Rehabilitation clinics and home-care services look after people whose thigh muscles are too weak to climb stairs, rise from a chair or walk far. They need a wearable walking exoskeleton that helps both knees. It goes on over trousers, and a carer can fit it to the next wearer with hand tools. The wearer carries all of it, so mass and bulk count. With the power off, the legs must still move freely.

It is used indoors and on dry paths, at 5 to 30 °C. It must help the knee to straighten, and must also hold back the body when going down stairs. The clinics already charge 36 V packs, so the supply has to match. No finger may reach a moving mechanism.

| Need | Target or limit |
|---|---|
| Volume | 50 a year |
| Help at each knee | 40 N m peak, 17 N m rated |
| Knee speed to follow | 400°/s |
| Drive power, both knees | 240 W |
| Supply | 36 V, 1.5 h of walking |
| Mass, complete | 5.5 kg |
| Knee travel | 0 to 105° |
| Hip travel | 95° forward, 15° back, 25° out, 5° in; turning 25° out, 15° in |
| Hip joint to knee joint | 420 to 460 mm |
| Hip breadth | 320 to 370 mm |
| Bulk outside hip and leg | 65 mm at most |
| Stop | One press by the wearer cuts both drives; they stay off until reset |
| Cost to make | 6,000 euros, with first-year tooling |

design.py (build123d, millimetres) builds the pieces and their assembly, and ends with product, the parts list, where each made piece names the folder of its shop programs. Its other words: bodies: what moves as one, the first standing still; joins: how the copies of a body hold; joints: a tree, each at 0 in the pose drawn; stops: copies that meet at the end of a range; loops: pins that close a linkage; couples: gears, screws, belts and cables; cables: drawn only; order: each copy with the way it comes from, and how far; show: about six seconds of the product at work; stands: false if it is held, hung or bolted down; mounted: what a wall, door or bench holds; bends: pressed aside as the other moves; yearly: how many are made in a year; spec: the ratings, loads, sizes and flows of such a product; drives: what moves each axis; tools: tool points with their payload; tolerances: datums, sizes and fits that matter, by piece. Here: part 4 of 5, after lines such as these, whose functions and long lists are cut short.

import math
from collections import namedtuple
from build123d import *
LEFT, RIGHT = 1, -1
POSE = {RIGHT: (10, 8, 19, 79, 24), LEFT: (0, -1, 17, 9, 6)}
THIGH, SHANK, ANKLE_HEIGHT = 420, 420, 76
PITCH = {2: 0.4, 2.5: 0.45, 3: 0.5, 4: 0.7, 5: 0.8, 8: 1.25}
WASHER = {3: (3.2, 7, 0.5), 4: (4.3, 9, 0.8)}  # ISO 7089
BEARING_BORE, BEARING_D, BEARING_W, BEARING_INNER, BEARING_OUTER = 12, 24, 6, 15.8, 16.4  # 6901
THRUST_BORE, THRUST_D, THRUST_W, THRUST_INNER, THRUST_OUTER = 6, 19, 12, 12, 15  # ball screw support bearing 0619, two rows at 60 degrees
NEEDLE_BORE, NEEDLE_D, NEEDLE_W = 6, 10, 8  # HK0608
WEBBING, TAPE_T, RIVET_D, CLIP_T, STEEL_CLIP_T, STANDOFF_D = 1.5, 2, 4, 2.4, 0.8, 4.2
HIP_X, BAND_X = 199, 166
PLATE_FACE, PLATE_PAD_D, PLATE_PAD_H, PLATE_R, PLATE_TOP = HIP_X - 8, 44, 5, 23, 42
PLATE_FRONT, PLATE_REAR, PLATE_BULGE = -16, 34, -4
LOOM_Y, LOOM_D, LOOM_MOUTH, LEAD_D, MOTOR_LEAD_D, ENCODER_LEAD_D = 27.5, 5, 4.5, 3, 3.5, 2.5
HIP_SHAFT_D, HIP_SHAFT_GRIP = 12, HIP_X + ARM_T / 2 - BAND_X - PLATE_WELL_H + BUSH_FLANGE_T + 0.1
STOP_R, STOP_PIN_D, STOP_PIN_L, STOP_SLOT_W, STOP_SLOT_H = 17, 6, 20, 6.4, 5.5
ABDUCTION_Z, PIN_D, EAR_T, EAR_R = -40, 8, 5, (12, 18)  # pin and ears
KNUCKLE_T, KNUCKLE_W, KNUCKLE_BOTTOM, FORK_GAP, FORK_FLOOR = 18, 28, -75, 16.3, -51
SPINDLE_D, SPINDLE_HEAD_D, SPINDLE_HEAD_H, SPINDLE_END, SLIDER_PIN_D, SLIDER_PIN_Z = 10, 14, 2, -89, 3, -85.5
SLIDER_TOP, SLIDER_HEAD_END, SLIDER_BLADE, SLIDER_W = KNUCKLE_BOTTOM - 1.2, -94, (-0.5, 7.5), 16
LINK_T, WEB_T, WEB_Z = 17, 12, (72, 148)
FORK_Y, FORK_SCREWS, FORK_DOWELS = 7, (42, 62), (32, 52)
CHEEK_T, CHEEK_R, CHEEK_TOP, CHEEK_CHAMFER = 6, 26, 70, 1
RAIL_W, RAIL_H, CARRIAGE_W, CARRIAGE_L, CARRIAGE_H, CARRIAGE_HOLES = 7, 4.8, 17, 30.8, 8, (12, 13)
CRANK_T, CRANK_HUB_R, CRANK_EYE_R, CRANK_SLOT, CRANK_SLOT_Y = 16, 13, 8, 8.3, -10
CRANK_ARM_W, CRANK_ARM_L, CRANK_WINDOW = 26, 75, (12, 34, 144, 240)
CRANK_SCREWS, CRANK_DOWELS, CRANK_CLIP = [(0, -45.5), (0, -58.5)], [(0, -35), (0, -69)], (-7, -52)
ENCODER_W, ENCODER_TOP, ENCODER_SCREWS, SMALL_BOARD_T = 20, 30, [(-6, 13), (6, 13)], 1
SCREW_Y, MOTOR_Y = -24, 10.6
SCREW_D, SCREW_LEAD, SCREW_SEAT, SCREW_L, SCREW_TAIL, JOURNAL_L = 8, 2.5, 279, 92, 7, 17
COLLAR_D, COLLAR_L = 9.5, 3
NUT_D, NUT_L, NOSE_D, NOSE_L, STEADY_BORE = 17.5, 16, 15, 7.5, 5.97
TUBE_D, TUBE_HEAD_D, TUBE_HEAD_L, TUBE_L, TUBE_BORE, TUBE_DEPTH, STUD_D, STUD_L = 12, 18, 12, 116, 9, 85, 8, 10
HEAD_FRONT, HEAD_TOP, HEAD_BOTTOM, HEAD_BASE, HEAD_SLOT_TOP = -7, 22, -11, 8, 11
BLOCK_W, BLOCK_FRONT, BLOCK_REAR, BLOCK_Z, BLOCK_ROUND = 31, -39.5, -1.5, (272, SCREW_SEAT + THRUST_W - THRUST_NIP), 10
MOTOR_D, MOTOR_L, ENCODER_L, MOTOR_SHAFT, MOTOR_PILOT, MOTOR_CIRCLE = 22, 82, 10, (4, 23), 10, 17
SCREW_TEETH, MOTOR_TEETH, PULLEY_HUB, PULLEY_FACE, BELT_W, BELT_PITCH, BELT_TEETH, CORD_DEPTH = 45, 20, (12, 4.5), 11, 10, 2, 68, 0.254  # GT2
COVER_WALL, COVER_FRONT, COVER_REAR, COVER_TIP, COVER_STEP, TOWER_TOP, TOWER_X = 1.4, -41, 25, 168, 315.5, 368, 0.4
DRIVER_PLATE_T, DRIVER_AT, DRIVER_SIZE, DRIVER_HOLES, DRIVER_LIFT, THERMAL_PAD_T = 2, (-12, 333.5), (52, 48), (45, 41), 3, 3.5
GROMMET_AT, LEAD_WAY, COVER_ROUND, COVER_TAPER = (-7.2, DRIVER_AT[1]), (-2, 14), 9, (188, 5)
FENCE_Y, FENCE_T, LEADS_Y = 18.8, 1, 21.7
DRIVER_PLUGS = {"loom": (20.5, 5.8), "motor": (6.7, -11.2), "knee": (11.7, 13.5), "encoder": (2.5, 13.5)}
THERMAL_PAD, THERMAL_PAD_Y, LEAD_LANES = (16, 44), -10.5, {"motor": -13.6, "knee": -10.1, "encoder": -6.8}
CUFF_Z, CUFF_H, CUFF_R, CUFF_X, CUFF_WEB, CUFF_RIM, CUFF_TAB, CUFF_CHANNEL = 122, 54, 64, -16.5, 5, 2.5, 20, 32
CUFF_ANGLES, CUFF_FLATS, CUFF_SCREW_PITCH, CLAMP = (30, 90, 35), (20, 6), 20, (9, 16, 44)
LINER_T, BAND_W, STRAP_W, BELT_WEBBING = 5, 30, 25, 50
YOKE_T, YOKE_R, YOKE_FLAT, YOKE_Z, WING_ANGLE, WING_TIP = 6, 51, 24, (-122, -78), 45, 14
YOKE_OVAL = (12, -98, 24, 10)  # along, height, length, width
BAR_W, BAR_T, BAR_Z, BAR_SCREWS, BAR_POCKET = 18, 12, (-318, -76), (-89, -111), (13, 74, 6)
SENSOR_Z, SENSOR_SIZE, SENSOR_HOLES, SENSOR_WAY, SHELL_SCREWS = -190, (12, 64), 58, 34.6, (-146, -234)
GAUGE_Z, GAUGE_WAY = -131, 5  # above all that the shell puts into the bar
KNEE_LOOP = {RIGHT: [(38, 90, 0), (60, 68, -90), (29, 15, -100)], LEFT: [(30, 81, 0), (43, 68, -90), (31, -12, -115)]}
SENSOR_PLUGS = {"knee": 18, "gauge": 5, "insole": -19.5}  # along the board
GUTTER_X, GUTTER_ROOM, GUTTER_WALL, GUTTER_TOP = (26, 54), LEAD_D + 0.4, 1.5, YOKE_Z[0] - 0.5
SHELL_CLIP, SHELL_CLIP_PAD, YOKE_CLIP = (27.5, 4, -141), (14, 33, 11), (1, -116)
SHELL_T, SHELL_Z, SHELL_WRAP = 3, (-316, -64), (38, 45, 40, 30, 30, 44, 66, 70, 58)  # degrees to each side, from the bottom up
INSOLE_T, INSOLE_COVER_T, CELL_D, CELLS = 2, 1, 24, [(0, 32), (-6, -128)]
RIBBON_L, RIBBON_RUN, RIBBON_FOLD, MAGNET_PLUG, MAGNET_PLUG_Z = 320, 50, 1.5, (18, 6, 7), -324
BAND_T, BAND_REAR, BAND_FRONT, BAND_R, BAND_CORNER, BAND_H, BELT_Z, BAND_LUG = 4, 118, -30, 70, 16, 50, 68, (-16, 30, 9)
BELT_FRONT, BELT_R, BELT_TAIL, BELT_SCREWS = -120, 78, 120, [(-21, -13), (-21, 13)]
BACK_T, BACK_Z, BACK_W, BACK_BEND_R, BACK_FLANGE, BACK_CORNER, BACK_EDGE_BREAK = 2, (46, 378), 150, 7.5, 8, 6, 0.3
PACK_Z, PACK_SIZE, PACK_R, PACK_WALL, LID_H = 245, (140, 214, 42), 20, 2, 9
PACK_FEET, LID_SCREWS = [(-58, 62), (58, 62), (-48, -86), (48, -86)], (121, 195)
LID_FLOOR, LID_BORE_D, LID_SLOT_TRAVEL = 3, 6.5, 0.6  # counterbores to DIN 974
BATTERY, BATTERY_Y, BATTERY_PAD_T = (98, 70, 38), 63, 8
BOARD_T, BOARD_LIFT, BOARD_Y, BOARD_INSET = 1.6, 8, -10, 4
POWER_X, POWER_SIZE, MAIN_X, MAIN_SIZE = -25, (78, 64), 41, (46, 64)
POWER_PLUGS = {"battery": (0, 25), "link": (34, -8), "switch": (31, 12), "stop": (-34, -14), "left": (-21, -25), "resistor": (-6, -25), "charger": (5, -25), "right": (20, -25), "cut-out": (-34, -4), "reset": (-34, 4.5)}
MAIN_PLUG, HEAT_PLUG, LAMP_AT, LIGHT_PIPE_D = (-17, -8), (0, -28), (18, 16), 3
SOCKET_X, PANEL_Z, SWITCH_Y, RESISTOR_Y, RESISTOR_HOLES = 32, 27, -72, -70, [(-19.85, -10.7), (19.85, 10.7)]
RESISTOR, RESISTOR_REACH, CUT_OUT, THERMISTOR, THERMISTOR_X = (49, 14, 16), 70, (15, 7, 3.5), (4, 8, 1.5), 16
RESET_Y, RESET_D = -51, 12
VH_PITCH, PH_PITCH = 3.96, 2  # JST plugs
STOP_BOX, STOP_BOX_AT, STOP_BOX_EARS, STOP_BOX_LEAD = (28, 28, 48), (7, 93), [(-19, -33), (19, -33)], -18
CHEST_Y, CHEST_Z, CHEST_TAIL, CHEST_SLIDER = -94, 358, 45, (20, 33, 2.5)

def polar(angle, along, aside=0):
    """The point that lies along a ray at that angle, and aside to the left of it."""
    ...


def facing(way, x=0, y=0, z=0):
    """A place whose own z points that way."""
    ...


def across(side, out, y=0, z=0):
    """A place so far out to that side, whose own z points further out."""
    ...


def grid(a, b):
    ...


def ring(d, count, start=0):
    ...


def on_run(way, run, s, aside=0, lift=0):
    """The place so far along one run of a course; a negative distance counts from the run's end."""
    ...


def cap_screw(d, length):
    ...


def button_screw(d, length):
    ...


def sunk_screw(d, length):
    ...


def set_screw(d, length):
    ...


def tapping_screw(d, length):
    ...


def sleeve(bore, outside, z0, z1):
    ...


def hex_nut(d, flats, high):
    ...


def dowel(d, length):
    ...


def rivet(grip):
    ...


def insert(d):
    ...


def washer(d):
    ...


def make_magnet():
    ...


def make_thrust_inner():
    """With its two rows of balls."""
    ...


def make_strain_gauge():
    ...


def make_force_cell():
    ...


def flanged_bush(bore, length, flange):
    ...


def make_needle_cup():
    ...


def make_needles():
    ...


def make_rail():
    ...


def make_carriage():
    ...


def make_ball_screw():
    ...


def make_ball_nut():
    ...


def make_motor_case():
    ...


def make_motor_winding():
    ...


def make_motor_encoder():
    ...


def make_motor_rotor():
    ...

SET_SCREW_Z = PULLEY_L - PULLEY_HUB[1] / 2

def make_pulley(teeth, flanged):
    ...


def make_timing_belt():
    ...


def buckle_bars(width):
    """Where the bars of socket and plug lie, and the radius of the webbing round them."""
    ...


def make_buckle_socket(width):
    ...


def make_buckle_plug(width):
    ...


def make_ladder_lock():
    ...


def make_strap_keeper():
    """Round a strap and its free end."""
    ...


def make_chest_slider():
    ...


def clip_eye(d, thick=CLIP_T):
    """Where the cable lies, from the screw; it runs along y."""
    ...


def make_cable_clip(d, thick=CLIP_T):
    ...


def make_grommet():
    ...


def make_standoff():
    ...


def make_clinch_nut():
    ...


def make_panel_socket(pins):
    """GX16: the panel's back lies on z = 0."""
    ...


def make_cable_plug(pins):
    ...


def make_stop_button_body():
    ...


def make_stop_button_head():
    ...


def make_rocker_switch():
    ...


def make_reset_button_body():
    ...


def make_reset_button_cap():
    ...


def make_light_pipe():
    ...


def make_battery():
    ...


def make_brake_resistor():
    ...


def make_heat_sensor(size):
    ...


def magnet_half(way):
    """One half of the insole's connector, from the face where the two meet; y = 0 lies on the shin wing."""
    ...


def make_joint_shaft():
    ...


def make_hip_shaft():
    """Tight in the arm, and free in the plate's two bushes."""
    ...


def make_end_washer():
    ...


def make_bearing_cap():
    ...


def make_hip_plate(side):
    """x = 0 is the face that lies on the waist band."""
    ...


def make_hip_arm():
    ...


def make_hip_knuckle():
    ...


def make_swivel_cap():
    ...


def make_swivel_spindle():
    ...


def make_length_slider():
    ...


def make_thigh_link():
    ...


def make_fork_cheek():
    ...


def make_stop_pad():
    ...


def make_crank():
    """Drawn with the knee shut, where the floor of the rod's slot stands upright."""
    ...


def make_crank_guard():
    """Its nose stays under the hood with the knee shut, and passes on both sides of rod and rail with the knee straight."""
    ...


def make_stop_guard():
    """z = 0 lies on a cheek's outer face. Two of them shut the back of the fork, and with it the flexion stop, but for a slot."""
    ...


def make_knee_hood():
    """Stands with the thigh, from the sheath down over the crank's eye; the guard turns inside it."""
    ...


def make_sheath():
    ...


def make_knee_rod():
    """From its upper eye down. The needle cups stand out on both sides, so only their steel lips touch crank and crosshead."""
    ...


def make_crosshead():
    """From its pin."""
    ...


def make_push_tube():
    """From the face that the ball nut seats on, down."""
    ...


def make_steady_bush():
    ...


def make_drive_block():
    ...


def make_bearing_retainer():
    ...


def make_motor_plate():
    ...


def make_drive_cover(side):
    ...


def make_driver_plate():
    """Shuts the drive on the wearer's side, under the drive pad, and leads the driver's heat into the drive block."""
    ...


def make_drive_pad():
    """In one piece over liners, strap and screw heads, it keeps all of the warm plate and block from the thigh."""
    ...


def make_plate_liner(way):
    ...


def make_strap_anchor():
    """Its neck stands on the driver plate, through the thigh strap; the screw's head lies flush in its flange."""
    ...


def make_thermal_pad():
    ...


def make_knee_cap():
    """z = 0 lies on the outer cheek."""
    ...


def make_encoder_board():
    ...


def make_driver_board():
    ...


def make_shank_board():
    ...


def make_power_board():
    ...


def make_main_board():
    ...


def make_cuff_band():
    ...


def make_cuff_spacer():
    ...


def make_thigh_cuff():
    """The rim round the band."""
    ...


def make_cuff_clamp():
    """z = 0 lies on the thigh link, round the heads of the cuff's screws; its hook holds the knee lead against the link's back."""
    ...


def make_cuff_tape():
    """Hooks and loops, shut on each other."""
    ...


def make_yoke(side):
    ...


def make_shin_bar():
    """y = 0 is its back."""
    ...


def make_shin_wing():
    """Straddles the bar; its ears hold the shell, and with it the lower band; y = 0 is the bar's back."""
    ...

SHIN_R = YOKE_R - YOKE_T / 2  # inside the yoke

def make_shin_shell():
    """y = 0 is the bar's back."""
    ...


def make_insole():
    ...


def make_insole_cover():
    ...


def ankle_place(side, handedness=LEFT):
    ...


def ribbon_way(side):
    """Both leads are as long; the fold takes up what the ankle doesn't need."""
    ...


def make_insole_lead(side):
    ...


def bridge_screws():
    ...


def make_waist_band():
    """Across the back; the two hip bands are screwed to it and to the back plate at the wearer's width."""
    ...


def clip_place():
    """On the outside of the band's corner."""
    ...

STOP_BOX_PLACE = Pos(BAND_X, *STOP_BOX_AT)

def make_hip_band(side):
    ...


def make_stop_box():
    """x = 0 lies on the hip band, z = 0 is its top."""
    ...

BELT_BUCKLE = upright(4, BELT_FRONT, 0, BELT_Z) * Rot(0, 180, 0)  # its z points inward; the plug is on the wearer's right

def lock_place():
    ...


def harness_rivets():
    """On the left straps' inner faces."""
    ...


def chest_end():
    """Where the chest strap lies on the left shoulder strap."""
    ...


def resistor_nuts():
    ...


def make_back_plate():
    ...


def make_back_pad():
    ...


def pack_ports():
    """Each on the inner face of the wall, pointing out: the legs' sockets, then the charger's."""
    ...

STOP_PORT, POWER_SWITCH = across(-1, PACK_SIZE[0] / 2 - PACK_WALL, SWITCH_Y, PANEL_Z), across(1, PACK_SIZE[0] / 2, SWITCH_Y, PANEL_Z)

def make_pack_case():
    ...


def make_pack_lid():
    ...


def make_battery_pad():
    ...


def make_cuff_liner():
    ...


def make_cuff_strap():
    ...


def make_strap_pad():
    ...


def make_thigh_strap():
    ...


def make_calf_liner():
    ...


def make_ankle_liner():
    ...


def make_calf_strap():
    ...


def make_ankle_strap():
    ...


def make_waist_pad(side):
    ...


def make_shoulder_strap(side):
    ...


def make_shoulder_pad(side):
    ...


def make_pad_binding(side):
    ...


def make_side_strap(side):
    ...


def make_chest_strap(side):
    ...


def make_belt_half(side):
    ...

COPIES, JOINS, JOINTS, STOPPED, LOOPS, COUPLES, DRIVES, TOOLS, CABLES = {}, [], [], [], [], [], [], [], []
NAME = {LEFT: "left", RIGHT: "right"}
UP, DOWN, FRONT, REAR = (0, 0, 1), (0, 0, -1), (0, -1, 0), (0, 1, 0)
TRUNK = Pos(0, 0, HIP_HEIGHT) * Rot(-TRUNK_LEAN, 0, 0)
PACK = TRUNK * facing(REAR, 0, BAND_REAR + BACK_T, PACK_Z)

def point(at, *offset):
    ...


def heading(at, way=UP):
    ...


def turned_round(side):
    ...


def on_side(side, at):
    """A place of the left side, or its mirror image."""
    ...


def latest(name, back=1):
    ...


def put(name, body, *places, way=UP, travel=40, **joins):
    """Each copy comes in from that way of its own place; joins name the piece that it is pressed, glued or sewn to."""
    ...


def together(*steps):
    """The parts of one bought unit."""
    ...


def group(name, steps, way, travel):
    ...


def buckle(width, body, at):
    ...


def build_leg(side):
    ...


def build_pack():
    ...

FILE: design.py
def build_frame():
    """Back plate, pack and waist band."""
    plate = TRUNK * facing(FRONT, 0, BAND_REAR + BACK_T)
    steps = put("Back plate", "trunk", plate)
    steps += put("Clinch nut", "trunk", *[plate * Pos(x, y, BACK_T) for x, y in resistor_nuts()], press="Back plate")
    steps += put("Brake resistor", "trunk", PACK * Pos(0, RESISTOR_Y))
    steps += put("Button screw M3x6", "trunk", *[PACK * Pos(x, RESISTOR_Y + y, 2) for x, y in RESISTOR_HOLES])
    steps += put("Cut-out", "trunk", PACK * Pos(0, RESISTOR_Y, RESISTOR[2]), glue="Brake resistor")
    steps += put("Resistor thermistor", "trunk", PACK * Pos(THERMISTOR_X, RESISTOR_Y, RESISTOR[2]), glue="Brake resistor")
    steps += put("Waist band", "trunk", TRUNK * facing(FRONT, 0, BAND_REAR))
    for side in (LEFT, RIGHT):
        steps += put(f"Hip band {NAME[side]}", "trunk", TRUNK, way=FRONT)
        steps += put("Button screw M4x10", "trunk", *[TRUNK * facing(REAR, x, BAND_REAR + BACK_T, z) for x, z in bridge_screws() if side * x > 0])
    for side in (LEFT, RIGHT):
        straps = put("Ladder lock", "trunk", TRUNK * on_side(side, lock_place()))
        for strap in ("Shoulder", "Side"):
            straps += put(f"{strap} strap {NAME[side]}", "trunk", TRUNK, way=None, tie="Ladder lock")
        steps += group(f"{NAME[side]} straps", straps, heading(TRUNK, FRONT), 20)
        for at in harness_rivets():
            steps += put("Washer M4", "trunk", TRUNK * on_side(side, at)) + put("Harness rivet", "trunk", TRUNK * on_side(side, at) * Pos(0, 0, WASHER[4][2]))
        steps += put(f"Pad binding {NAME[side]}", "trunk", TRUNK, way=(-side, 0, 0), travel=60, sew=f"Shoulder strap {NAME[side]}")
        steps += put(f"Shoulder pad {NAME[side]}", "trunk", TRUNK, way=(-side, 0, 0), travel=60, glue=f"Pad binding {NAME[side]}")
        steps += put(f"Chest strap {NAME[side]}", "trunk", TRUNK, way=FRONT, travel=20, sew=f"Shoulder strap {NAME[side]}")
        steps += put("Chest slider", "trunk", TRUNK * on_side(side, chest_end() * facing(DOWN, z=-WEBBING / 2)), travel=20, sew=f"Chest strap {NAME[side]}")
    steps += buckle(STRAP_W, "trunk", TRUNK * facing(REAR, -sum(buckle_bars(STRAP_W)[:2]) / 2, CHEST_Y, CHEST_Z) * Rot(0, 0, 180))
    JOINS.extend([latest(f"Chest strap {NAME[side]}"), latest(f"Buckle {half} {STRAP_W}"), "sew"] for side, half in ((RIGHT, "socket"), (LEFT, "plug")))
    steps += group("pack", build_pack(), heading(PACK), 40)
    steps += put("Button screw M4x8", "trunk", *[PACK * facing(DOWN, x, y, -BACK_T) for x, y in PACK_FEET])
    steps += put("Battery", "trunk", PACK * Pos(0, BATTERY_Y, PACK_WALL), travel=50)
    lid = put("Pack lid", "trunk", PACK * Pos(0, 0, PACK_SIZE[2]))
    lid += put("Battery pad", "trunk", PACK * Pos(0, BATTERY_Y, PACK_WALL + BATTERY[2]), way=DOWN, glue="Pack lid")
    lid += put("Light pipe", "trunk", PACK * Pos(MAIN_X + LAMP_AT[0], BOARD_Y + LAMP_AT[1], PACK_SIZE[2] + LID_H), travel=45, glue="Pack lid")
    steps += group("lid", lid, heading(PACK), 45)
    return steps + put("Cap screw M3x8", "trunk", *[PACK * Pos(x, y, PACK_SIZE[2] + LID_FLOOR) for x, y in grid(*LID_SCREWS)])


def loom_clip(side):
    return TRUNK * on_side(side, clip_place() * Rot(0, 0, -90))


def stop_clip():
    """On the left loom's clip, under the same screw."""
    return loom_clip(LEFT) * Pos(0, 0, CLIP_T) * Rot(0, 0, 180)


def knee_clip(side, leg):
    return leg.thigh * across(side, LINK_T / 2 + CHEEK_T, FORK_Y, FORK_SCREWS[1]) * turned_round(side)


def lead_clips(side, leg):
    """On crank, yoke and shin shell."""
    on_crank = leg.shank * across(side, CRANK_T / 2, *CRANK_CLIP) * turned_round(side)
    on_yoke = leg.shank * across(side, -CRANK_T / 2, *YOKE_CLIP) * turned_round(-side)
    return on_crank, on_yoke, leg.shin * facing(FRONT, side * SHELL_CLIP[0], *SHELL_CLIP[1:]) * turned_round(-side)


def build_stop():
    """The stop button, under the wearer's left hand."""
    box, (deep, wide, _) = TRUNK * STOP_BOX_PLACE, STOP_BOX
    button = box * Pos(deep / 2)
    steps = put("Stop box", "trunk", box)
    steps += together(put("Stop button body", "trunk", button), put("Stop button head", "trunk", button))
    nut = put("Stop button nut", "trunk", button * Pos(0, 0, -PACK_WALL - 4))[0]
    steps += [{"put": nut["put"], "path": [[34 * v for v in heading(box, DOWN)], [deep * v for v in heading(box, (-1, 0, 0))]]}]
    steps += put("Grommet", "trunk", button * facing(REAR, 0, wide / 2, STOP_BOX_LEAD), snap="Stop box")
    steps = group("stop", steps, heading(box, (1, 0, 0)), 30)
    steps += put("Button screw M4x6", "trunk", *[box * across(1, CLIP_T, y, z) for y, z in STOP_BOX_EARS])
    steps += put("Stop plug", "trunk", PACK * STOP_PORT * Pos(0, 0, 1))
    return steps + put("Loom clip", "trunk", stop_clip()) + put("Button screw M4x8", "trunk", stop_clip() * Pos(0, 0, CLIP_T))


def build_belt():
    """Pads, waist belt and the looms' plugs and clips."""
    steps = put("Back pad", "trunk", TRUNK * facing(FRONT, 0, BAND_REAR), glue="Back plate")
    for side in (LEFT, RIGHT):
        steps += put(f"Waist belt {NAME[side]}", "trunk", TRUNK, way=(-side, 0, 0), travel=10)
        for y, z in BELT_SCREWS:
            under = TRUNK * across(-side, BAND_T + WEBBING - BAND_X, y, BELT_Z + z)
            steps += put("Washer M4", "trunk", under) + put("Button screw M4x6", "trunk", under * Pos(0, 0, WASHER[4][2]))
        steps += put("Loom plug", "trunk", PACK * pack_ports()[side == RIGHT] * Pos(0, 0, 1))
        steps += put("Loom clip", "trunk", loom_clip(side))
        steps += build_stop() if side == LEFT else put("Button screw M4x6", "trunk", loom_clip(side) * Pos(0, 0, CLIP_T))
        steps += put(f"Waist pad {NAME[side]}", "trunk", TRUNK, way=(-side, -1, 0), travel=20, glue=f"Hip band {NAME[side]}")
    steps += buckle(BELT_WEBBING, "trunk", TRUNK * BELT_BUCKLE)
    JOINS.extend([latest(f"Waist belt {NAME[side]}"), latest(f"Buckle {half} {BELT_WEBBING}"), "sew"] for side, half in ((LEFT, "socket"), (RIGHT, "plug")))
    return steps


def run(body, at, *points, side=LEFT):
    """Points of a cable on one body: each a place in that frame, and the cable's way there."""
    return [[body, point(at, side * x, y, z), heading(at, (side * u, v, w))] for (x, y, z), (u, v, w) in points]


def cable(d, *runs):
    CABLES.append({"d": d, "finish": "black rubber", "through": [spot for points in runs for spot in points]})


def driver_lead(side, name):
    """From its plug on the driver, past the loom and behind the fence, and down beside the motor."""
    (u, v), lane, top = DRIVER_PLUGS[name], LEAD_LANES[name], DRIVER_LIFT + BOARD_T - BLOCK_W / 2
    y, z, edge = DRIVER_AT[0] + u, DRIVER_AT[1] + side * v, DRIVER_AT[0] + DRIVER_SIZE[0] / 2
    if name == "motor":
        start, past = [((top + 2.6, along, z), REAR) for along in (y + 2, edge - 1)], (lane, edge + 4)
    else:  # upright plugs; the encoder's lead passes above the knee's
        x, above = TOWER_X - COVER_WALL - 1.7, 3 * (name == "encoder")
        start, past = [((top + 5, y, z), (1, 0, 0)), *[((x, along, z + above), REAR) for along in (y + 5, edge - 3)]], (x, edge + 2.5 + above)
    return *start, *[((*past, DRIVER_AT[1]), DOWN)] * (z > DRIVER_AT[1]), *[((lane, LEADS_Y, height), DOWN) for height in (COVER_STEP - 2, 222)]


def through_clip(body, clip, way, thick=CLIP_T):
    return run(body, clip * Pos(*clip_eye(LEAD_D, thick)), *[((0, way * y, 0), (0, way, 0)) for y in (-6, 6)])


def wire_leg(side, leg):
    hip, thigh, shank, inward = f"{NAME[side]} hip", f"{NAME[side]} thigh", f"{NAME[side]} shank", (-1, 0, 0)
    (u, v), port = DRIVER_PLUGS["loom"], PACK * pack_ports()[side == RIGHT]
    plug = DRIVER_LIFT + BOARD_T + 2.6 - BLOCK_W / 2, DRIVER_AT[0] + u + 2, DRIVER_AT[1] + side * v
    bore, (x, z) = (BAND_X + PLATE_FACE - PLATE_PAD_H) / 2, GROMMET_AT
    cable(LOOM_D,
          run("trunk", port, ((0, 0, 21), UP), ((0, 0, 41), UP)),
          run("trunk", TRUNK, ((62, 136, 12), (1, -0.1, 0)), ((104, 124, 60), (1, -0.4, 0.8)), side=side),  # reserve for wider hips and a longer thigh
          run("trunk", loom_clip(side) * Pos(*clip_eye(LOOM_D)), *[((0, side * y, 0), (0, -side, 0)) for y in (6, -6)]),
          run("trunk", TRUNK, ((170, 58, 66), (0.4, -1, -0.2)), ((bore, LOOM_Y, PLATE_TOP + 1), DOWN), ((bore, LOOM_Y, PLATE_BULGE - 1), DOWN), side=side),
          run(hip, leg.hip, ((-16, 60, -32), (0.1, 1, -0.3)), ((-13, 86, -58), DOWN), side=side),  # slack for 110 degrees at the hip
          run(thigh, leg.thigh, ((x, COVER_REAR + 14, z), FRONT), ((x, COVER_REAR - 4, z), FRONT), (plug, FRONT), side=side))
    end = BLOCK_Z[1] - MOTOR_L
    cable(MOTOR_LEAD_D, run(thigh, leg.thigh, *driver_lead(side, "motor"), ((-10.5, MOTOR_Y + 2, end + 3), (0.6, -0.6, -0.5)), side=side))  # three cores of 20 AWG
    cable(ENCODER_LEAD_D, run(thigh, leg.thigh, *driver_lead(side, "encoder"), ((-5.5, MOTOR_Y + 9, end - ENCODER_L + 3), (0.3, -0.5, -1)), side=side))  # six cores of 30 AWG
    hook, cap_x = (WEB_T / 2 + 3.5, FORK_Y + CLAMP[1] / 2 + 1), LINK_T / 2 + CHEEK_T + 3
    down = [(LEAD_LANES["knee"], LEADS_Y, 192), (*LEAD_WAY, COVER_TIP + 2), (*LEAD_WAY, COVER_TIP - 1), *[(*hook, CUFF_Z + k * (CLAMP[2] / 2 + 1)) for k in (1, -1)]]
    cable(LEAD_D, run(thigh, leg.thigh, *driver_lead(side, "knee"), *[(p, DOWN) for p in down], ((cap_x - 0.5, -1, 72), (0.1, -0.3, -1)), ((cap_x, -3, 44), DOWN), ((cap_x, -3, ENCODER_TOP - 3), DOWN), side=side))
    on_crank, on_yoke, on_shell = lead_clips(side, leg)
    radius, low, notch = SHIN_R - WEBBING + GUTTER_ROOM / 2, GUTTER_TOP - GUTTER_ROOM / 2, (1.8, SENSOR_Z + SENSOR_WAY)
    gutter = [(Vector(YOKE_FLAT / 2, YOKE_T + SHIN_R, low) + polar(angle, radius), (*polar(angle - 90, 1), 0)) for angle in (-25, -50, -74)]
    loop = [((cap_x + out, y, z), (0, *polar(angle, 1))) for out, (y, z, angle) in zip((0, 1, 0), KNEE_LOOP[side])]
    cable(LEAD_D,
          run(thigh, leg.thigh, ((cap_x, 3, ENCODER_TOP - 3), UP), ((cap_x, 3, ENCODER_TOP + 3), UP), ((cap_x + 1.5, 10, 45), (0, 0.8, 1)), side=side),
          through_clip(thigh, knee_clip(side, leg), side, STEEL_CLIP_T),
          run(thigh, leg.thigh, *loop[:2], side=side),  # slack for the knee
          run(shank, leg.thigh, *loop[2:], side=side),
          through_clip(shank, on_crank, -side),
          run(shank, leg.shank, ((CRANK_T / 2 + 2.2, 1, -CRANK_ARM_L), (-0.2, -0.2, -1)), ((-4.5, -8, YOKE_OVAL[1]), (-0.2, -0.1, -1)), side=side),
          through_clip(shank, on_yoke, side),
          run(shank, leg.shin, ((64, 49, low - 4), (-0.6, -1, 0.1)), *gutter, side=side),
          through_clip(shank, on_shell, side),
          run(shank, leg.shin, ((BAR_W / 2, *notch), inward), ((0, -2, notch[1] - 0.5), (-0.3, -1, -0.4)), ((0, -4.3, SENSOR_Z + SENSOR_HOLES / 2), DOWN), ((0, -3.3, SENSOR_Z + SENSOR_PLUGS["knee"] + 3), DOWN), side=side))
    turn, mouth = SENSOR_Z - 14, SENSOR_Z + SENSOR_PLUGS["gauge"] + 3
    tail = [((2, 0.6, GAUGE_Z - 3), DOWN), *[((GAUGE_WAY, 0.6, z), DOWN) for z in (SHELL_SCREWS[0] + 6, SENSOR_Z + SENSOR_WAY + 2)], ((GAUGE_WAY, -5.2, SENSOR_Z + 25), DOWN)]
    slack = [((GAUGE_WAY, -5.4, turn), DOWN), ((-GAUGE_WAY, -5.4, turn), UP), ((-GAUGE_WAY, -4.4, mouth + 3), UP), ((0, -2.6, mouth + 3), DOWN), ((0, -2.6, mouth), DOWN)]
    cable(0.8, run(shank, leg.shin, *tail, *slack))  # the strain gauge's tail, long enough to be joined while the shell lies beside the bar
    lining, way_out = YOKE_T + WEBBING + SHELL_T + 1.1, SENSOR_Z - SENSOR_WAY
    cable(2, run(shank, leg.shin, ((0, -3, SENSOR_Z + SENSOR_PLUGS["insole"] - 4), DOWN), ((0, -3.8, SENSOR_Z - SENSOR_HOLES / 2), DOWN), ((0, 3, way_out), REAR), ((0, 10, way_out), REAR), ((1, lining + 2, way_out - 9), DOWN), ((0, lining, SHELL_Z[0] + 4), DOWN), ((0, lining - 1, MAGNET_PLUG_Z + MAGNET_PLUG[2] - 1), (0, -0.5, -1)), side=side))
    heel, toe = (Vector(*cell, INSOLE_T / 2 - ANKLE_HEIGHT) for cell in CELLS)
    ahead = (toe - heel).normalized()
    lead_y = (ankle_place(side).inverse() * on_run(ribbon_way(side), -1, -1)).position.Y
    lead = heel + ahead * (lead_y - heel.Y) / ahead.Y
    for aside, cell, way in [(Vector(x, 0), *end) for x in (-0.5, 0.5) for end in ((heel, -ahead), (toe, ahead))]:  # two wires from the insole's lead to each cell
        cable(0.9, run(f"{NAME[side]} insole", leg.foot, (lead + aside + way * 2 - Vector(0, 0, 0.5), way), (cell + aside - way * CELL_D / 2, way), side=side))


def wire_pack():
    plug = {name: (POWER_X + x, BOARD_Y + y, BOARD_LIFT + BOARD_T + 10) for name, (x, y) in POWER_PLUGS.items()}
    wall, panel = PACK_SIZE[0] / 2, 12 - PACK_SIZE[1] / 2 + PACK_WALL
    terminal, lead, cut_out = RESISTOR_REACH / 2 - 1, CUT_OUT[0] / 2, RESISTOR[2] + CUT_OUT[2] / 2
    starts = [
        (4, "battery", ((POWER_X, BATTERY_Y - BATTERY[1] / 2, 34), FRONT)),
        (3, "link", ((MAIN_X + MAIN_PLUG[0], BOARD_Y + MAIN_PLUG[1], BOARD_LIFT + BOARD_T + 8), UP), ((16, BOARD_Y + MAIN_PLUG[1], 34), (-1, 0, 0))),
        (3.5, "switch", ((wall - 16, SWITCH_Y, PANEL_Z), (-1, 0, 0)), ((36, -48, 40), (-0.6, 1, 0.2)), ((12, -10, 40), (-0.6, 1, 0))),
        (3, "stop", ((14 - wall, SWITCH_Y, PANEL_Z), (1, 0, 0)), ((-48, -56, 38), (0, 1, 0.6)), ((-54, -36, 42), (-0.3, 1, 0))),
        (4, "left", ((-SOCKET_X, panel, PANEL_Z), REAR), ((-36, -76, 36), (-0.2, 1, 0.5)), ((-43, -50, 36), REAR)),
        (4, "right", ((SOCKET_X, panel, PANEL_Z), REAR), ((6, -50, 36), (-0.8, 1, 0))),
        (3, "charger", ((0, panel, PANEL_Z), REAR), ((-14, -50, 34), (-0.4, 1, 0))),
        (2, "reset", ((14 - wall, RESET_Y, PANEL_Z), (1, 0, 0)), ((-53, -38, 37), (0, 1, 0.5)), ((-54, -14, 36), (-0.2, 1, 0))),
    ]
    for d, name, *points in starts:
        cable(d, run("trunk", PACK, *points, (plug[name], DOWN)))
    wires = [  # single cores, each to its own pin
        (1.8, "resistor", (-VH_PITCH / 2, 0, 0), ((-terminal, RESISTOR_Y, RESISTOR[2] / 2), (-1, 0, 0)), ((-38, -58, 16), (0.4, 1, 1)), ((-35, -44, 30), REAR)),
        (1.8, "resistor", (VH_PITCH / 2, 0, 0), ((terminal, RESISTOR_Y, RESISTOR[2] / 2), UP), ((22, -60, 27), (-1, 0.5, 0.1)), ((-22, -44, 28), (-1, 0.5, 0))),
        *[(1.2, "cut-out", (0, k * PH_PITCH / 2, 0), ((-lead, RESISTOR_Y + 2 * k, cut_out), (-1, 0, 0)), ((k - 36, -56, 43 + k), (-0.4, 1, 0.2)), ((k - 52, -24, 42 + k), (-0.5, 1, 0))) for k in (-1, 1)],
    ]
    for d, name, pin, *points in wires:
        cable(d, run("trunk", PACK, *points, (Vector(plug[name]) + pin, DOWN)))
    sensor = THERMISTOR_X, RESISTOR_Y + THERMISTOR[1] / 2, RESISTOR[2] + THERMISTOR[2] / 2
    cable(1.2, run("trunk", PACK, (sensor, REAR), ((30, -48, 27), (1, 1, 0.3)), ((MAIN_X + HEAT_PLUG[0], BOARD_Y + HEAT_PLUG[1], BOARD_LIFT + BOARD_T + 8), DOWN)))


def wire_stop():
    """Four cores, for the button's two contacts."""
    button, wall = TRUNK * STOP_BOX_PLACE * Pos(STOP_BOX[0] / 2), STOP_BOX[1] / 2
    cable(LOOM_D,
          run("trunk", PACK * STOP_PORT, ((0, 0, 21), UP), ((0, 0, 41), UP)),
          run("trunk", TRUNK, ((130, 140, 150), DOWN), ((116, 124, 104), (0.2, -0.7, -1))),
          run("trunk", stop_clip() * Pos(*clip_eye(LOOM_D)), *[((0, y, 0), REAR) for y in (-6, 6)]),
          run("trunk", button, ((0, wall + 12, STOP_BOX_LEAD), FRONT), ((0, wall - 4, STOP_BOX_LEAD), FRONT)))
    for x, y in grid(7, 7):
        cable(1.2, run("trunk", button, ((x / 3, wall - 4, STOP_BOX_LEAD + y / 3), FRONT), ((x + y / 3, 8, -30), DOWN), ((x + y / 3, 6, -38), FRONT), ((x, y, -34), UP)))


ORDER = build_frame() + build_leg(RIGHT) + build_leg(LEFT) + build_belt()
wire_pack()
wire_stop()


def copies(name, piece):
    return [at * piece for _, at in COPIES[name]]


if __name__ == "__main__":
    assembly = Compound(children=[
        *copies("Waist band", make_waist_band()),  # Waist band
        *copies("Hip band left", make_hip_band(LEFT)),  # Hip band left
        *copies("Hip band right", make_hip_band(RIGHT)),  # Hip band right
        *copies("Back plate", make_back_plate()),  # Back plate
        *copies("Pack case", make_pack_case()),  # Pack case
        *copies("Pack lid", make_pack_lid()),  # Pack lid
        *copies("Stop box", make_stop_box()),  # Stop box
        *copies("Hip plate left", make_hip_plate(LEFT)),  # Hip plate left
        *copies("Hip plate right", make_hip_plate(RIGHT)),  # Hip plate right
        *copies("Hip arm", make_hip_arm()),  # Hip arm
        *copies("Hip knuckle", make_hip_knuckle()),  # Hip knuckle
        *copies("Length slider", make_length_slider()),  # Length slider
        *copies("Thigh link", make_thigh_link()),  # Thigh link
        *copies("Fork cheek", make_fork_cheek()),  # Fork cheek
        *copies("Knee rod", make_knee_rod()),  # Knee rod
        *copies("Crosshead", make_crosshead()),  # Crosshead
        *copies("Drive block", make_drive_block()),  # Drive block
        *copies("Shin bar", make_shin_bar()),  # Shin bar
        *copies("Shin wing", make_shin_wing()),  # Shin wing
        *copies("Crank", make_crank()),  # Crank
        *copies("Yoke left", make_yoke(LEFT)),  # Yoke left
        *copies("Yoke right", make_yoke(RIGHT)),  # Yoke right
        *copies("Bearing cap", make_bearing_cap()),  # Bearing cap
        *copies("Swivel cap", make_swivel_cap()),  # Swivel cap
        *copies("Sheath", make_sheath()),  # Sheath
        *copies("End washer", make_end_washer()),  # End washer
        *copies("Strap anchor", make_strap_anchor()),  # Strap anchor
        *copies("Joint shaft", make_joint_shaft()),  # Joint shaft
        *copies("Hip shaft", make_hip_shaft()),  # Hip shaft
        *copies("Swivel spindle", make_swivel_spindle()),  # Swivel spindle
        *copies("Push tube", make_push_tube()),  # Push tube
        *copies("Steady bush", make_steady_bush()),  # Steady bush
        *copies("Bearing retainer", make_bearing_retainer()),  # Bearing retainer
        *copies("Cuff band", make_cuff_band()),  # Cuff band
        *copies("Cuff spacer", make_cuff_spacer()),  # Cuff spacer
        *copies("Motor plate", make_motor_plate()),  # Motor plate
        *copies("Driver plate", make_driver_plate()),  # Driver plate
        *copies("Drive cover left", make_drive_cover(LEFT)),  # Drive cover left
        *copies("Drive cover right", make_drive_cover(RIGHT)),  # Drive cover right
        *copies("Crank guard", make_crank_guard()),  # Crank guard
        *copies("Stop guard", make_stop_guard()),  # Stop guard
        *copies("Knee hood", make_knee_hood()),  # Knee hood
        *copies("Knee cap", make_knee_cap()),  # Knee cap
        *copies("Thigh cuff", make_thigh_cuff()),  # Thigh cuff
        *copies("Cuff clamp", make_cuff_clamp()),  # Cuff clamp
        *copies("Shin shell", make_shin_shell()),  # Shin shell
        *copies("Power board", make_power_board()),  # Power board
        *copies("Main board", make_main_board()),  # Main board
        *copies("Driver board", make_driver_board()),  # Driver board
        *copies("Encoder board", make_encoder_board()),  # Encoder board
        *copies("Shank board", make_shank_board()),  # Shank board
        *copies("Stop pad", make_stop_pad()),  # Stop pad
        *copies("Thermal pad", make_thermal_pad()),  # Thermal pad
        *copies("Insole", make_insole()),  # Insole
        *copies("Insole cover", make_insole_cover()),  # Insole cover
        *copies("Cuff liner", make_cuff_liner()),  # Cuff liner
        *copies("Driver liner", make_plate_liner(1)),  # Driver liner
        *copies("Motor liner", make_plate_liner(-1)),  # Motor liner
        *copies("Drive pad", make_drive_pad()),  # Drive pad
        *copies("Strap pad", make_strap_pad()),  # Strap pad
        *copies("Calf liner", make_calf_liner()),  # Calf liner
        *copies("Ankle liner", make_ankle_liner()),  # Ankle liner
        *copies("Waist pad left", make_waist_pad(LEFT)),  # Waist pad left
        *copies("Waist pad right", make_waist_pad(RIGHT)),  # Waist pad right
        *copies("Back pad", make_back_pad()),  # Back pad
        *copies("Battery pad", make_battery_pad()),  # Battery pad
        *copies("Shoulder pad left", make_shoulder_pad(LEFT)),  # Shoulder pad left
        *copies("Shoulder pad right", make_shoulder_pad(RIGHT)),  # Shoulder pad right
        *copies("Pad binding left", make_pad_binding(LEFT)),  # Pad binding left
        *copies("Pad binding right", make_pad_binding(RIGHT)),  # Pad binding right
        *copies("Cuff strap", make_cuff_strap()),  # Cuff strap
        *copies("Thigh strap", make_thigh_strap()),  # Thigh strap
        *copies("Calf strap", make_calf_strap()),  # Calf strap
        *copies("Ankle strap", make_ankle_strap()),  # Ankle strap
        *copies("Shoulder strap left", make_shoulder_strap(LEFT)),  # Shoulder strap left
        *copies("Shoulder strap right", make_shoulder_strap(RIGHT)),  # Shoulder strap right
        *copies("Side strap left", make_side_strap(LEFT)),  # Side strap left
        *copies("Side strap right", make_side_strap(RIGHT)),  # Side strap right
        *copies("Chest strap left", make_chest_strap(LEFT)),  # Chest strap left
        *copies("Chest strap right", make_chest_strap(RIGHT)),  # Chest strap right
        *copies("Waist belt left", make_belt_half(LEFT)),  # Waist belt left
        *copies("Waist belt right", make_belt_half(RIGHT)),  # Waist belt right
        *copies("Motor case", make_motor_case()),  # Motor case
        *copies("Motor winding", make_motor_winding()),  # Motor winding
        *copies("Motor encoder", make_motor_encoder()),  # Motor encoder
        *copies("Motor rotor", make_motor_rotor()),  # Motor rotor
        *copies("Pulley", make_pulley(SCREW_TEETH, flanged=False)),  # Pulley
        *copies("Motor pulley", make_pulley(MOTOR_TEETH, flanged=True)),  # Motor pulley
        *copies("Timing belt", make_timing_belt()),  # Timing belt
        *copies("Ball screw", make_ball_screw()),  # Ball screw
        *copies("Ball nut", make_ball_nut()),  # Ball nut
        *copies("Rail", make_rail()),  # Rail
        *copies("Carriage", make_carriage()),  # Carriage
        *copies("Joint bearing outer ring", sleeve(BEARING_OUTER, BEARING_D, 0, BEARING_W)),  # Joint bearing outer ring
        *copies("Joint bearing inner ring", sleeve(BEARING_BORE, BEARING_INNER, 0, BEARING_W)),  # Joint bearing inner ring
        *copies("Thrust bearing outer ring", sleeve(THRUST_OUTER, THRUST_D, 0, THRUST_W)),  # Thrust bearing outer ring
        *copies("Thrust bearing inner ring", make_thrust_inner()),  # Thrust bearing inner ring
        *copies("Needle bearing cup", make_needle_cup()),  # Needle bearing cup
        *copies("Needles", make_needles()),  # Needles
        *copies("Hip bush", flanged_bush(PIN_D, 7.5, 15)),  # Hip bush
        *copies("Flexion bush", flanged_bush(HIP_SHAFT_D, 9, 20)),  # Flexion bush
        *copies("Swivel bush", flanged_bush(SPINDLE_D, 9, 16)),  # Swivel bush
        *copies("Rod pin", dowel(NEEDLE_BORE, CRANK_T)),  # Rod pin
        *copies("Abduction pin", dowel(PIN_D, KNUCKLE_W)),  # Abduction pin
        *copies("Dowel 5x16", dowel(5, 16)),  # Dowel 5x16
        *copies("Dowel 4x28", dowel(4, 28)),  # Dowel 4x28
        *copies("Dowel 4x26", dowel(4, 26)),  # Dowel 4x26
        *copies("Flexion pin", dowel(STOP_PIN_D, STOP_PIN_L)),  # Flexion pin
        *copies("Slider pin", dowel(SLIDER_PIN_D, SLIDER_W)),  # Slider pin
        *copies("Encoder magnet", make_magnet()),  # Encoder magnet
        *copies("Strain gauge", make_strain_gauge()),  # Strain gauge
        *copies("Force cell", make_force_cell()),  # Force cell
        *copies("Insole lead left", make_insole_lead(LEFT)),  # Insole lead left
        *copies("Insole lead right", make_insole_lead(RIGHT)),  # Insole lead right
        *copies("Insole socket", magnet_half(1)),  # Insole socket
        *copies("Insole plug", magnet_half(-1)),  # Insole plug
        *copies("Battery", make_battery()),  # Battery
        *copies("Brake resistor", make_brake_resistor()),  # Brake resistor
        *copies("Cut-out", make_heat_sensor(CUT_OUT)),  # Cut-out
        *copies("Resistor thermistor", make_heat_sensor(THERMISTOR)),  # Resistor thermistor
        *copies("Light pipe", make_light_pipe()),  # Light pipe
        *copies("Power switch", make_rocker_switch()),  # Power switch
        *copies("Stop button body", make_stop_button_body()),  # Stop button body
        *copies("Stop button head", make_stop_button_head()),  # Stop button head
        *copies("Stop button nut", sleeve(16, 20, 0, 4)),  # Stop button nut
        *copies("Reset button body", make_reset_button_body()),  # Reset button body
        *copies("Reset button cap", make_reset_button_cap()),  # Reset button cap
        *copies("Reset button nut", hex_nut(RESET_D, 14, 2)),  # Reset button nut
        *copies("Leg socket", make_panel_socket(7)),  # Leg socket
        *copies("Charger socket", make_panel_socket(3)),  # Charger socket
        *copies("Stop socket", make_panel_socket(4)),  # Stop socket
        *copies("Socket nut", hex_nut(16, 18, 2)),  # Socket nut
        *copies("Loom plug", make_cable_plug(7)),  # Loom plug
        *copies("Stop plug", make_cable_plug(4)),  # Stop plug
        *copies("Loom clip", make_cable_clip(LOOM_D)),  # Loom clip
        *copies("Lead clip", make_cable_clip(LEAD_D)),  # Lead clip
        *copies("Knee clip", make_cable_clip(LEAD_D, STEEL_CLIP_T)),  # Knee clip
        *copies("Grommet", make_grommet()),  # Grommet
        *copies("Buckle socket 25", make_buckle_socket(25)),  # Buckle socket 25
        *copies("Buckle plug 25", make_buckle_plug(25)),  # Buckle plug 25
        *copies("Buckle socket 30", make_buckle_socket(30)),  # Buckle socket 30
        *copies("Buckle plug 30", make_buckle_plug(30)),  # Buckle plug 30
        *copies("Buckle socket 50", make_buckle_socket(50)),  # Buckle socket 50
        *copies("Buckle plug 50", make_buckle_plug(50)),  # Buckle plug 50
        *copies("Ladder lock", make_ladder_lock()),  # Ladder lock
        *copies("Strap keeper", make_strap_keeper()),  # Strap keeper
        *copies("Chest slider", make_chest_slider()),  # Chest slider
        *copies("Cuff tape", make_cuff_tape()),  # Cuff tape
        *copies("Cap screw M2x6", cap_screw(2, 6)),  # Cap screw M2x6
        *copies("Cap screw M2x20", cap_screw(2, 20)),  # Cap screw M2x20
        *copies("Cap screw M3x8", cap_screw(3, 8)),  # Cap screw M3x8
        *copies("Cap screw M3x12", cap_screw(3, 12)),  # Cap screw M3x12
        *copies("Cap screw M4x25", cap_screw(4, 25)),  # Cap screw M4x25
        *copies("Cap screw M5x12", cap_screw(5, 12)),  # Cap screw M5x12
        *copies("Button screw M2.5x5", button_screw(2.5, 5)),  # Button screw M2.5x5
        *copies("Button screw M2.5x6", button_screw(2.5, 6)),  # Button screw M2.5x6
        *copies("Button screw M2.5x8", button_screw(2.5, 8)),  # Button screw M2.5x8
        *copies("Button screw M3x6", button_screw(3, 6)),  # Button screw M3x6
        *copies("Button screw M3x8", button_screw(3, 8)),  # Button screw M3x8
        *copies("Button screw M4x6", button_screw(4, 6)),  # Button screw M4x6
        *copies("Button screw M4x8", button_screw(4, 8)),  # Button screw M4x8
        *copies("Button screw M4x10", button_screw(4, 10)),  # Button screw M4x10
        *copies("Button screw M4x12", button_screw(4, 12)),  # Button screw M4x12
        *copies("Button screw M5x16", button_screw(5, 16)),  # Button screw M5x16
        *copies("Button screw M5x22", button_screw(5, 22)),  # Button screw M5x22
        *copies("Sunk screw M3x10", sunk_screw(3, 10)),  # Sunk screw M3x10
        *copies("Sunk screw M4x10", sunk_screw(4, 10)),  # Sunk screw M4x10
        *copies("Sunk screw M4x12", sunk_screw(4, 12)),  # Sunk screw M4x12
        *copies("Sunk screw M4x16", sunk_screw(4, 16)),  # Sunk screw M4x16
        *copies("Sunk screw M5x16", sunk_screw(5, 16)),  # Sunk screw M5x16
        *copies("Sunk screw M5x20", sunk_screw(5, 20)),  # Sunk screw M5x20
        *copies("Set screw", set_screw(3, 4)),  # Set screw

        *copies("Tapping screw", tapping_screw(2.2, 6.5)),  # Tapping screw
        *copies("Lock nut", hex_nut(THRUST_BORE, 10, 3)),  # Lock nut
        *copies("Insert M3", insert(3)),  # Insert M3
        *copies("Insert M4", insert(4)),  # Insert M4
        *copies("Washer M3", washer(3)),  # Washer M3
        *copies("Washer M4", washer(4)),  # Washer M4
        *copies("Clinch nut", make_clinch_nut()),  # Clinch nut
        *copies("Standoff", make_standoff()),  # Standoff
        *copies("Cuff rivet", rivet(CUFF_WEB + CUFF_RIM + WEBBING + WASHER[4][2])),  # Cuff rivet
        *copies("Harness rivet", rivet(BACK_T + WEBBING + WASHER[4][2])),  # Harness rivet
    ])


def stride(right, left):
    joints = "hip flexion", "hip abduction", "hip rotation", "knee"
    return {f"{NAME[side]} {joint}": angle - now for side, angles in ((RIGHT, right), (LEFT, left)) for joint, angle, now in zip(joints, angles, POSE[side])}


def made(folder, material, finish, **more):
    return {"folder": folder, "material": material, "finish": finish, **more}


def bought(name, material, finish, grams, **more):
    return {"bought": name, "material": material, "finish": finish, "grams": grams, **more}


def thread(male, d, pitch, start, end):
    return {"male": male, "d": d, "pitch": pitch, "from": list(start), "to": list(end)}


HARD_ALLOY, ALLOY, TOUGH_STEEL, STAINLESS = "aluminium 7075-T6", "aluminium 6061-T6", "alloy steel 42CrMo4", "stainless steel 303"
SILVER, BLACK, NYLON, CLOTH, PADDING, SLATE = "clear anodised aluminium", "black anodised", "black plastic", "black fabric", "#2a2b30 fabric", "#585c76 fabric"
MOTOR = "brushless motor 22 x 82 mm, four poles, 36 V, 120 W, 20 mNm/A, with encoder and thermistor"
BALL_SCREW = "ball screw and nut 8 x 2.5, thread 89 long, with collar, M15x1 nose, 2.2 kN"
RAIL = "profile rail and carriage miniature 7, long, 100 long, 1.37 kN"
THRUST = "double-direction axial angular contact ball bearing for screw drives, 0619, 6 x 19 x 12, 60 degrees, sealed, 4.9 kN"
NEEDLE = "drawn cup needle bearing HK0608, 6 x 10 x 8"
STOP = "latching mushroom stop switch, M16, 30 mm head, 2 NC, 3 A"
RESET = "momentary push button, M12, flush head, sealed, 1 NO, 36 V 2 A"
INSOLE_LEAD = f"flat sensor lead, 4 cores, 14 x 1, {RIBBON_L} long"
SOCKET_THREAD, PLUG_THREAD = [thread(True, 16, 1, (0, 0, 0), (0, 0, 11.5))], [thread(False, 16, 1, (0, 0, 3.5), (0, 0, 11))]
PULLEY_THREAD = [thread(False, 3, PITCH[3], (PULLEY_HUB[0] / 2, 0, SET_SCREW_Z), (MOTOR_SHAFT[0] / 2, 0, SET_SCREW_Z))]

product = {
    "name": "Knee-assist walking exoskeleton",
    "yearly": 50,
    "pieces": {
        "Waist band": made("waist_band", ALLOY, BLACK),
        "Hip band left": made("hip_band_left", ALLOY, BLACK),
        "Hip band right": made("hip_band_right", ALLOY, BLACK),
        "Back plate": made("back_plate", ALLOY, BLACK),
        "Pack case": made("pack_case", "PA12", NYLON),
        "Pack lid": made("pack_lid", "PA12", NYLON),
        "Stop box": made("stop_box", "PA12", NYLON),
        "Hip plate left": made("hip_plate_left", HARD_ALLOY, SILVER),
        "Hip plate right": made("hip_plate_right", HARD_ALLOY, SILVER),
        "Hip arm": made("hip_arm", HARD_ALLOY, SILVER),
        "Hip knuckle": made("hip_knuckle", HARD_ALLOY, SILVER),
        "Length slider": made("length_slider", HARD_ALLOY, SILVER),
        "Thigh link": made("thigh_link", HARD_ALLOY, SILVER),
        "Fork cheek": made("fork_cheek", HARD_ALLOY, SILVER),
        "Knee rod": made("knee_rod", HARD_ALLOY, SILVER),
        "Crosshead": made("crosshead", HARD_ALLOY, SILVER, threads=[thread(False, STUD_D, PITCH[STUD_D], (0, 0, HEAD_TOP), (0, 0, HEAD_SLOT_TOP))]),
        "Drive block": made("drive_block", HARD_ALLOY, SILVER),
        "Shin bar": made("shin_bar", HARD_ALLOY, SILVER),
        "Shin wing": made("shin_wing", HARD_ALLOY, SILVER),
        "Crank": made("crank", HARD_ALLOY, BLACK),
        "Yoke left": made("yoke_left", ALLOY, SILVER),
        "Yoke right": made("yoke_right", ALLOY, SILVER),
        "Bearing cap": made("bearing_cap", ALLOY, SILVER),
        "Swivel cap": made("swivel_cap", ALLOY, SILVER),
        "Sheath": made("sheath", ALLOY, SILVER),
        "End washer": made("end_washer", ALLOY, SILVER),
        "Strap anchor": made("strap_anchor", ALLOY, SILVER),
        "Joint shaft": made("joint_shaft", STAINLESS, "stainless steel"),
        "Hip shaft": made("hip_shaft", TOUGH_STEEL, "nickel"),
        "Swivel spindle": made("swivel_spindle", TOUGH_STEEL, "nickel"),
        "Push tube": made("push_tube", HARD_ALLOY, SILVER, threads=[thread(False, NOSE_D, 1, (0, 0, 0), (0, 0, -NOSE_L)), thread(True, STUD_D, PITCH[STUD_D], (0, 0, -TUBE_L - 2), (0, 0, -TUBE_L - STUD_L))]),
        "Steady bush": made("steady_bush", "acetal (POM)", "white plastic"),
        "Bearing retainer": made("bearing_retainer", HARD_ALLOY, "aluminium"),
        "Cuff band": made("cuff_band", ALLOY, BLACK),
        "Cuff spacer": made("cuff_spacer", ALLOY, "aluminium"),
        "Motor plate": made("motor_plate", ALLOY, "aluminium"),
        "Driver plate": made("driver_plate", ALLOY, BLACK),
        "Drive cover left": made("drive_cover_left", "PA12", NYLON),
        "Drive cover right": made("drive_cover_right", "PA12", NYLON),
        "Crank guard": made("crank_guard", "PA12", NYLON),
        "Stop guard": made("stop_guard", "PA12", NYLON),
        "Knee hood": made("knee_hood", "PA12", NYLON),
        "Knee cap": made("knee_cap", "PA12", NYLON),
        "Thigh cuff": made("thigh_cuff", "PA12", NYLON),
        "Cuff clamp": made("cuff_clamp", "PA12", NYLON),
        "Shin shell": made("shin_shell", "PA12", NYLON),
        "Power board": made("power_board", "FR4", "green plastic"),
        "Main board": made("main_board", "FR4", "green plastic"),
        "Driver board": made("driver_board", "FR4", "green plastic"),
        "Encoder board": made("encoder_board", "FR4", "green plastic"),
        "Shank board": made("shank_board", "FR4", "green plastic"),
        "Stop pad": made("stop_pad", "rubber NBR", "black rubber"),
        "Thermal pad": made("thermal_pad", "silicone", "grey rubber"),
        "Insole": made("insole", "rubber EPDM", "black rubber"),
        "Insole cover": made("insole_cover", "felt", PADDING),
        "Cuff liner": made("cuff_liner", "foam", PADDING),
        "Driver liner": made("driver_liner", "foam", PADDING),
        "Motor liner": made("motor_liner", "foam", PADDING),
        "Drive pad": made("drive_pad", "foam", PADDING),
        "Strap pad": made("strap_pad", "foam", PADDING),
        "Calf liner": made("calf_liner", "foam", PADDING),
        "Ankle liner": made("ankle_liner", "foam", PADDING),
        "Waist pad left": made("waist_pad_left", "foam", PADDING),
        "Waist pad right": made("waist_pad_right", "foam", PADDING),
        "Back pad": made("back_pad", "foam", PADDING),
        "Battery pad": made("battery_pad", "foam", PADDING),
        "Shoulder pad left": made("shoulder_pad_left", "foam", "#3d4054 fabric"),
        "Shoulder pad right": made("shoulder_pad_right", "foam", "#3d4054 fabric"),
        "Pad binding left": made("pad_binding_left", "fabric", SLATE),
        "Pad binding right": made("pad_binding_right", "fabric", SLATE),
        "Cuff strap": made("cuff_strap", "fabric", CLOTH),
        "Thigh strap": made("thigh_strap", "fabric", CLOTH),
        "Calf strap": made("calf_strap", "fabric", CLOTH),
        "Ankle strap": made("ankle_strap", "fabric", CLOTH),
        "Shoulder strap left": made("shoulder_strap_left", "fabric", SLATE),
        "Shoulder strap right": made("shoulder_strap_right", "fabric", SLATE),
        "Side strap left": made("side_strap_left", "fabric", SLATE),
        "Side strap right": made("side_strap_right", "fabric", SLATE),
        "Chest strap left": made("chest_strap_left", "fabric", CLOTH),
        "Chest strap right": made("chest_strap_right", "fabric", CLOTH),
        "Waist belt left": made("waist_belt_left", "fabric", CLOTH),
        "Waist belt right": made("waist_belt_right", "fabric", CLOTH),
        "Motor case": bought(MOTOR, "stainless steel", "stainless steel", 66, threads=[thread(False, 2, PITCH[2], (x, y, 0), (x, y, -4)) for x, y in ring(MOTOR_CIRCLE, 3, 90)]),
        "Motor winding": bought(MOTOR, "copper", "copper", 66),
        "Motor encoder": bought(MOTOR, "PBT", NYLON, 10),
        "Motor rotor": bought(MOTOR, "steel", "bright steel", 42),
        "Pulley": bought("timing pulley GT2, 45 teeth, 10 mm belt, bore 4, without flanges", "aluminium", "aluminium", 20, threads=PULLEY_THREAD),
        "Motor pulley": bought("timing pulley GT2, 20 teeth, 10 mm belt, bore 4", "aluminium", "aluminium", 4.8, threads=PULLEY_THREAD),
        "Timing belt": bought("timing belt round-tooth 2 mm, 10 wide, endless, 136 long, 68 teeth", "rubber", "black rubber", 1.8, flexible=True),
        "Ball screw": bought(BALL_SCREW, "bearing steel", "bright steel", 39, threads=[thread(True, SCREW_D, SCREW_LEAD, (0, 0, -COLLAR_L), (0, 0, -SCREW_L)), thread(True, THRUST_BORE, 0.75, (0, 0, JOURNAL_L), (0, 0, THRUST_W - 1)), thread(False, 3, PITCH[3], (0, 0, -SCREW_L - SCREW_TAIL), (0, 0, -SCREW_L))]),
        "Ball nut": bought(BALL_SCREW, "bearing steel", "grey steel", 24, threads=[thread(False, SCREW_D, SCREW_LEAD, (0, 0, -NOSE_L), (0, 0, NUT_L - 1)), thread(True, NOSE_D, 1, (0, 0, 0), (0, 0, -NOSE_L))]),
        "Rail": bought(RAIL, "bearing steel", "bright steel", 22),
        "Carriage": bought(RAIL, "bearing steel", "bright steel", 15, threads=[thread(False, 2, PITCH[2], (x, y, CARRIAGE_H), (x, y, CARRIAGE_H - 2.5)) for x, y in grid(*CARRIAGE_HOLES)]),
        "Joint bearing outer ring": {"bought": "BEARING 6901"},
        "Joint bearing inner ring": {"bought": "BEARING 6901"},
        "Thrust bearing outer ring": bought(THRUST, "bearing steel", "bright steel", 10.5),
        "Thrust bearing inner ring": bought(THRUST, "bearing steel", "bright steel", 9.5),
        "Needle bearing cup": bought(NEEDLE, "case-hardened sheet steel", "bright steel", 1.2),
        "Needles": bought(NEEDLE, "bearing steel", "bright steel", 1),
        "Hip bush": bought("flanged plain bush 8 x 10 x 7.5, flange 15, plastic", "filled pa6", "dark grey plastic", 0.45),
        "Flexion bush": bought("flanged plain bush 12 x 14 x 9, flange 20, plastic", "filled pa6", "dark grey plastic", 0.8),
        "Swivel bush": bought("flanged plain bush 10 x 12 x 9, flange 16, plastic", "filled pa6", "dark grey plastic", 0.6),
        "Rod pin": bought("hardened dowel pin 6 m6 x 16, steel, ISO 8734", "hardened steel", "bright steel", 3.5),
        "Abduction pin": {"bought": "ISO2338 8x28"},
        "Dowel 5x16": {"bought": "ISO2338 5x16"},
        "Dowel 4x28": {"bought": "ISO2338 4x28"},
        "Dowel 4x26": {"bought": "ISO2338 4x26"},
        "Flexion pin": bought("hardened dowel pin 6 m6 x 20, steel, ISO 8734", "hardened steel", "bright steel", 4.4),
        "Slider pin": bought("hardened dowel pin 3 m6 x 16, steel, ISO 8734", "hardened steel", "bright steel", 0.9),
        "Encoder magnet": {"bought": "MAGNET 6x2.5"},
        "Strain gauge": bought("foil strain gauge, full bridge, 1000 ohm, 10 x 8, with a tail of 120", "polyimide", "amber plastic", 0.1),
        "Force cell": bought("force-sensing resistor on a rubber puck, 24 x 2, 500 N", "PET", NYLON, 1.1),
        "Insole lead left": bought(INSOLE_LEAD, "rubber", "black rubber", 6, flexible=True),
        "Insole lead right": bought(INSOLE_LEAD, "rubber", "black rubber", 6, flexible=True),
        "Insole socket": bought("spring-pin socket with magnet, 4 pins, 18 x 6 x 7", "neodymium magnet", NYLON, 2),
        "Insole plug": bought("plug for the magnetic socket, 4 pads in a steel shell, 18 x 6 x 7", "steel", "blackened steel", 2),
        "Battery": bought("lithium-ion battery 10S1P, 36 V, 3 Ah, 15 A, with protection board and thermistor", "lithium-ion cells", "blue plastic", 520),
        "Brake resistor": bought("wirewound resistor in aluminium case, 5.6 ohm, 50 W", "aluminium", "gold anodised aluminium", 32),
        "Cut-out": bought("bimetal thermal cut-out, normally closed, opens at 90 C, 48 V 3 A, 15 x 7 x 3.5", "steel", "bright steel", 1.5),
        "Resistor thermistor": bought("NTC thermistor 10 kohm, for surfaces, 8 x 4 x 1.5", "epoxy", NYLON, 0.1),
        "Light pipe": bought("panel light pipe 3 x 38, clear", "polycarbonate", "clear", 0.3),
        "Power switch": {"bought": "SWITCH rocker"},
        "Stop button body": bought(STOP, "pa6", NYLON, 12, threads=[thread(True, 16, 1, (0, 0, 0), (0, 0, -10))]),
        "Stop button head": bought(STOP, "pa6", "red plastic", 6),
        "Stop button nut": bought("ring nut M16x1, plastic", "pa6", NYLON, 1, threads=[thread(False, 16, 1, (0, 0, 0), (0, 0, 4))]),
        "Reset button body": bought(RESET, "pa6", NYLON, 2, threads=[thread(True, RESET_D, 0.75, (0, 0, 0), (0, 0, -11))]),
        "Reset button cap": bought(RESET, "pa6", "blue plastic", 0.2),
        "Reset button nut": bought("panel nut M12x0.75", "brass", "nickel", 0.9, threads=[thread(False, RESET_D, 0.75, (0, 0, 0), (0, 0, 2))]),
        "Leg socket": bought("GX aviation connector, 16 mm panel socket, 7 pins, 125 V, 5 A", "zinc", "nickel", 9, threads=SOCKET_THREAD),
        "Charger socket": bought("GX aviation connector, 16 mm panel socket, 3 pins, 125 V, 7 A", "zinc", "nickel", 9, threads=SOCKET_THREAD),
        "Stop socket": bought("GX aviation connector, 16 mm panel socket, 4 pins, 125 V, 5 A", "zinc", "nickel", 9, threads=SOCKET_THREAD),
        "Socket nut": bought("panel nut M16x1", "brass", "nickel", 1.5, threads=[thread(False, 16, 1, (0, 0, 0), (0, 0, 2))]),
        "Loom plug": bought("GX aviation plug GX16-7, 7 contacts, 5 mm cable, 200 V, 5 A", "zinc", "nickel", 16, threads=PLUG_THREAD),
        "Stop plug": bought("GX aviation plug GX16-4, 4 contacts, 5 mm cable, 200 V, 5 A", "zinc", "nickel", 16, threads=PLUG_THREAD),
        "Loom clip": bought("screw-down cable clamp for 5 mm cable, M4, nylon", "pa6", NYLON, 0.6),
        "Lead clip": bought("screw-down cable clamp for 3 mm cable, M4, nylon", "pa6", NYLON, 0.5),
        "Knee clip": bought("rubber-lined P-clip for 3 mm cable, M4, stainless steel", "stainless steel", "stainless steel", 1.5),
        "Grommet": bought("rubber grommet for an 8 mm hole, 8 x 5, 1.5 mm panel", "rubber", "black rubber", 0.4),
        "Buckle socket 25": bought("webbing buckle for 25 mm strap, two-prong, acetal", "pom", NYLON, 3.2),
        "Buckle plug 25": bought("webbing buckle for 25 mm strap, two-prong, acetal", "pom", NYLON, 2.8),
        "Buckle socket 30": bought("webbing buckle for 30 mm strap, two-prong, acetal", "pom", NYLON, 4.2),
        "Buckle plug 30": bought("webbing buckle for 30 mm strap, two-prong, acetal", "pom", NYLON, 3.8),
        "Buckle socket 50": bought("webbing buckle for 50 mm strap, two-prong, acetal", "pom", NYLON, 12.2),
        "Buckle plug 50": bought("webbing buckle for 50 mm strap, two-prong, acetal", "pom", NYLON, 10.8),
        "Ladder lock": bought("ladder lock 25 mm, acetal, black", "pom", NYLON, 3),
        "Strap keeper": bought("elastic keeper loop for 25 mm webbing", "fabric", CLOTH, 0.4, flexible=True),
        "Chest slider": bought("chest strap slider for 25 mm webbing, acetal", "pom", NYLON, 1.4),
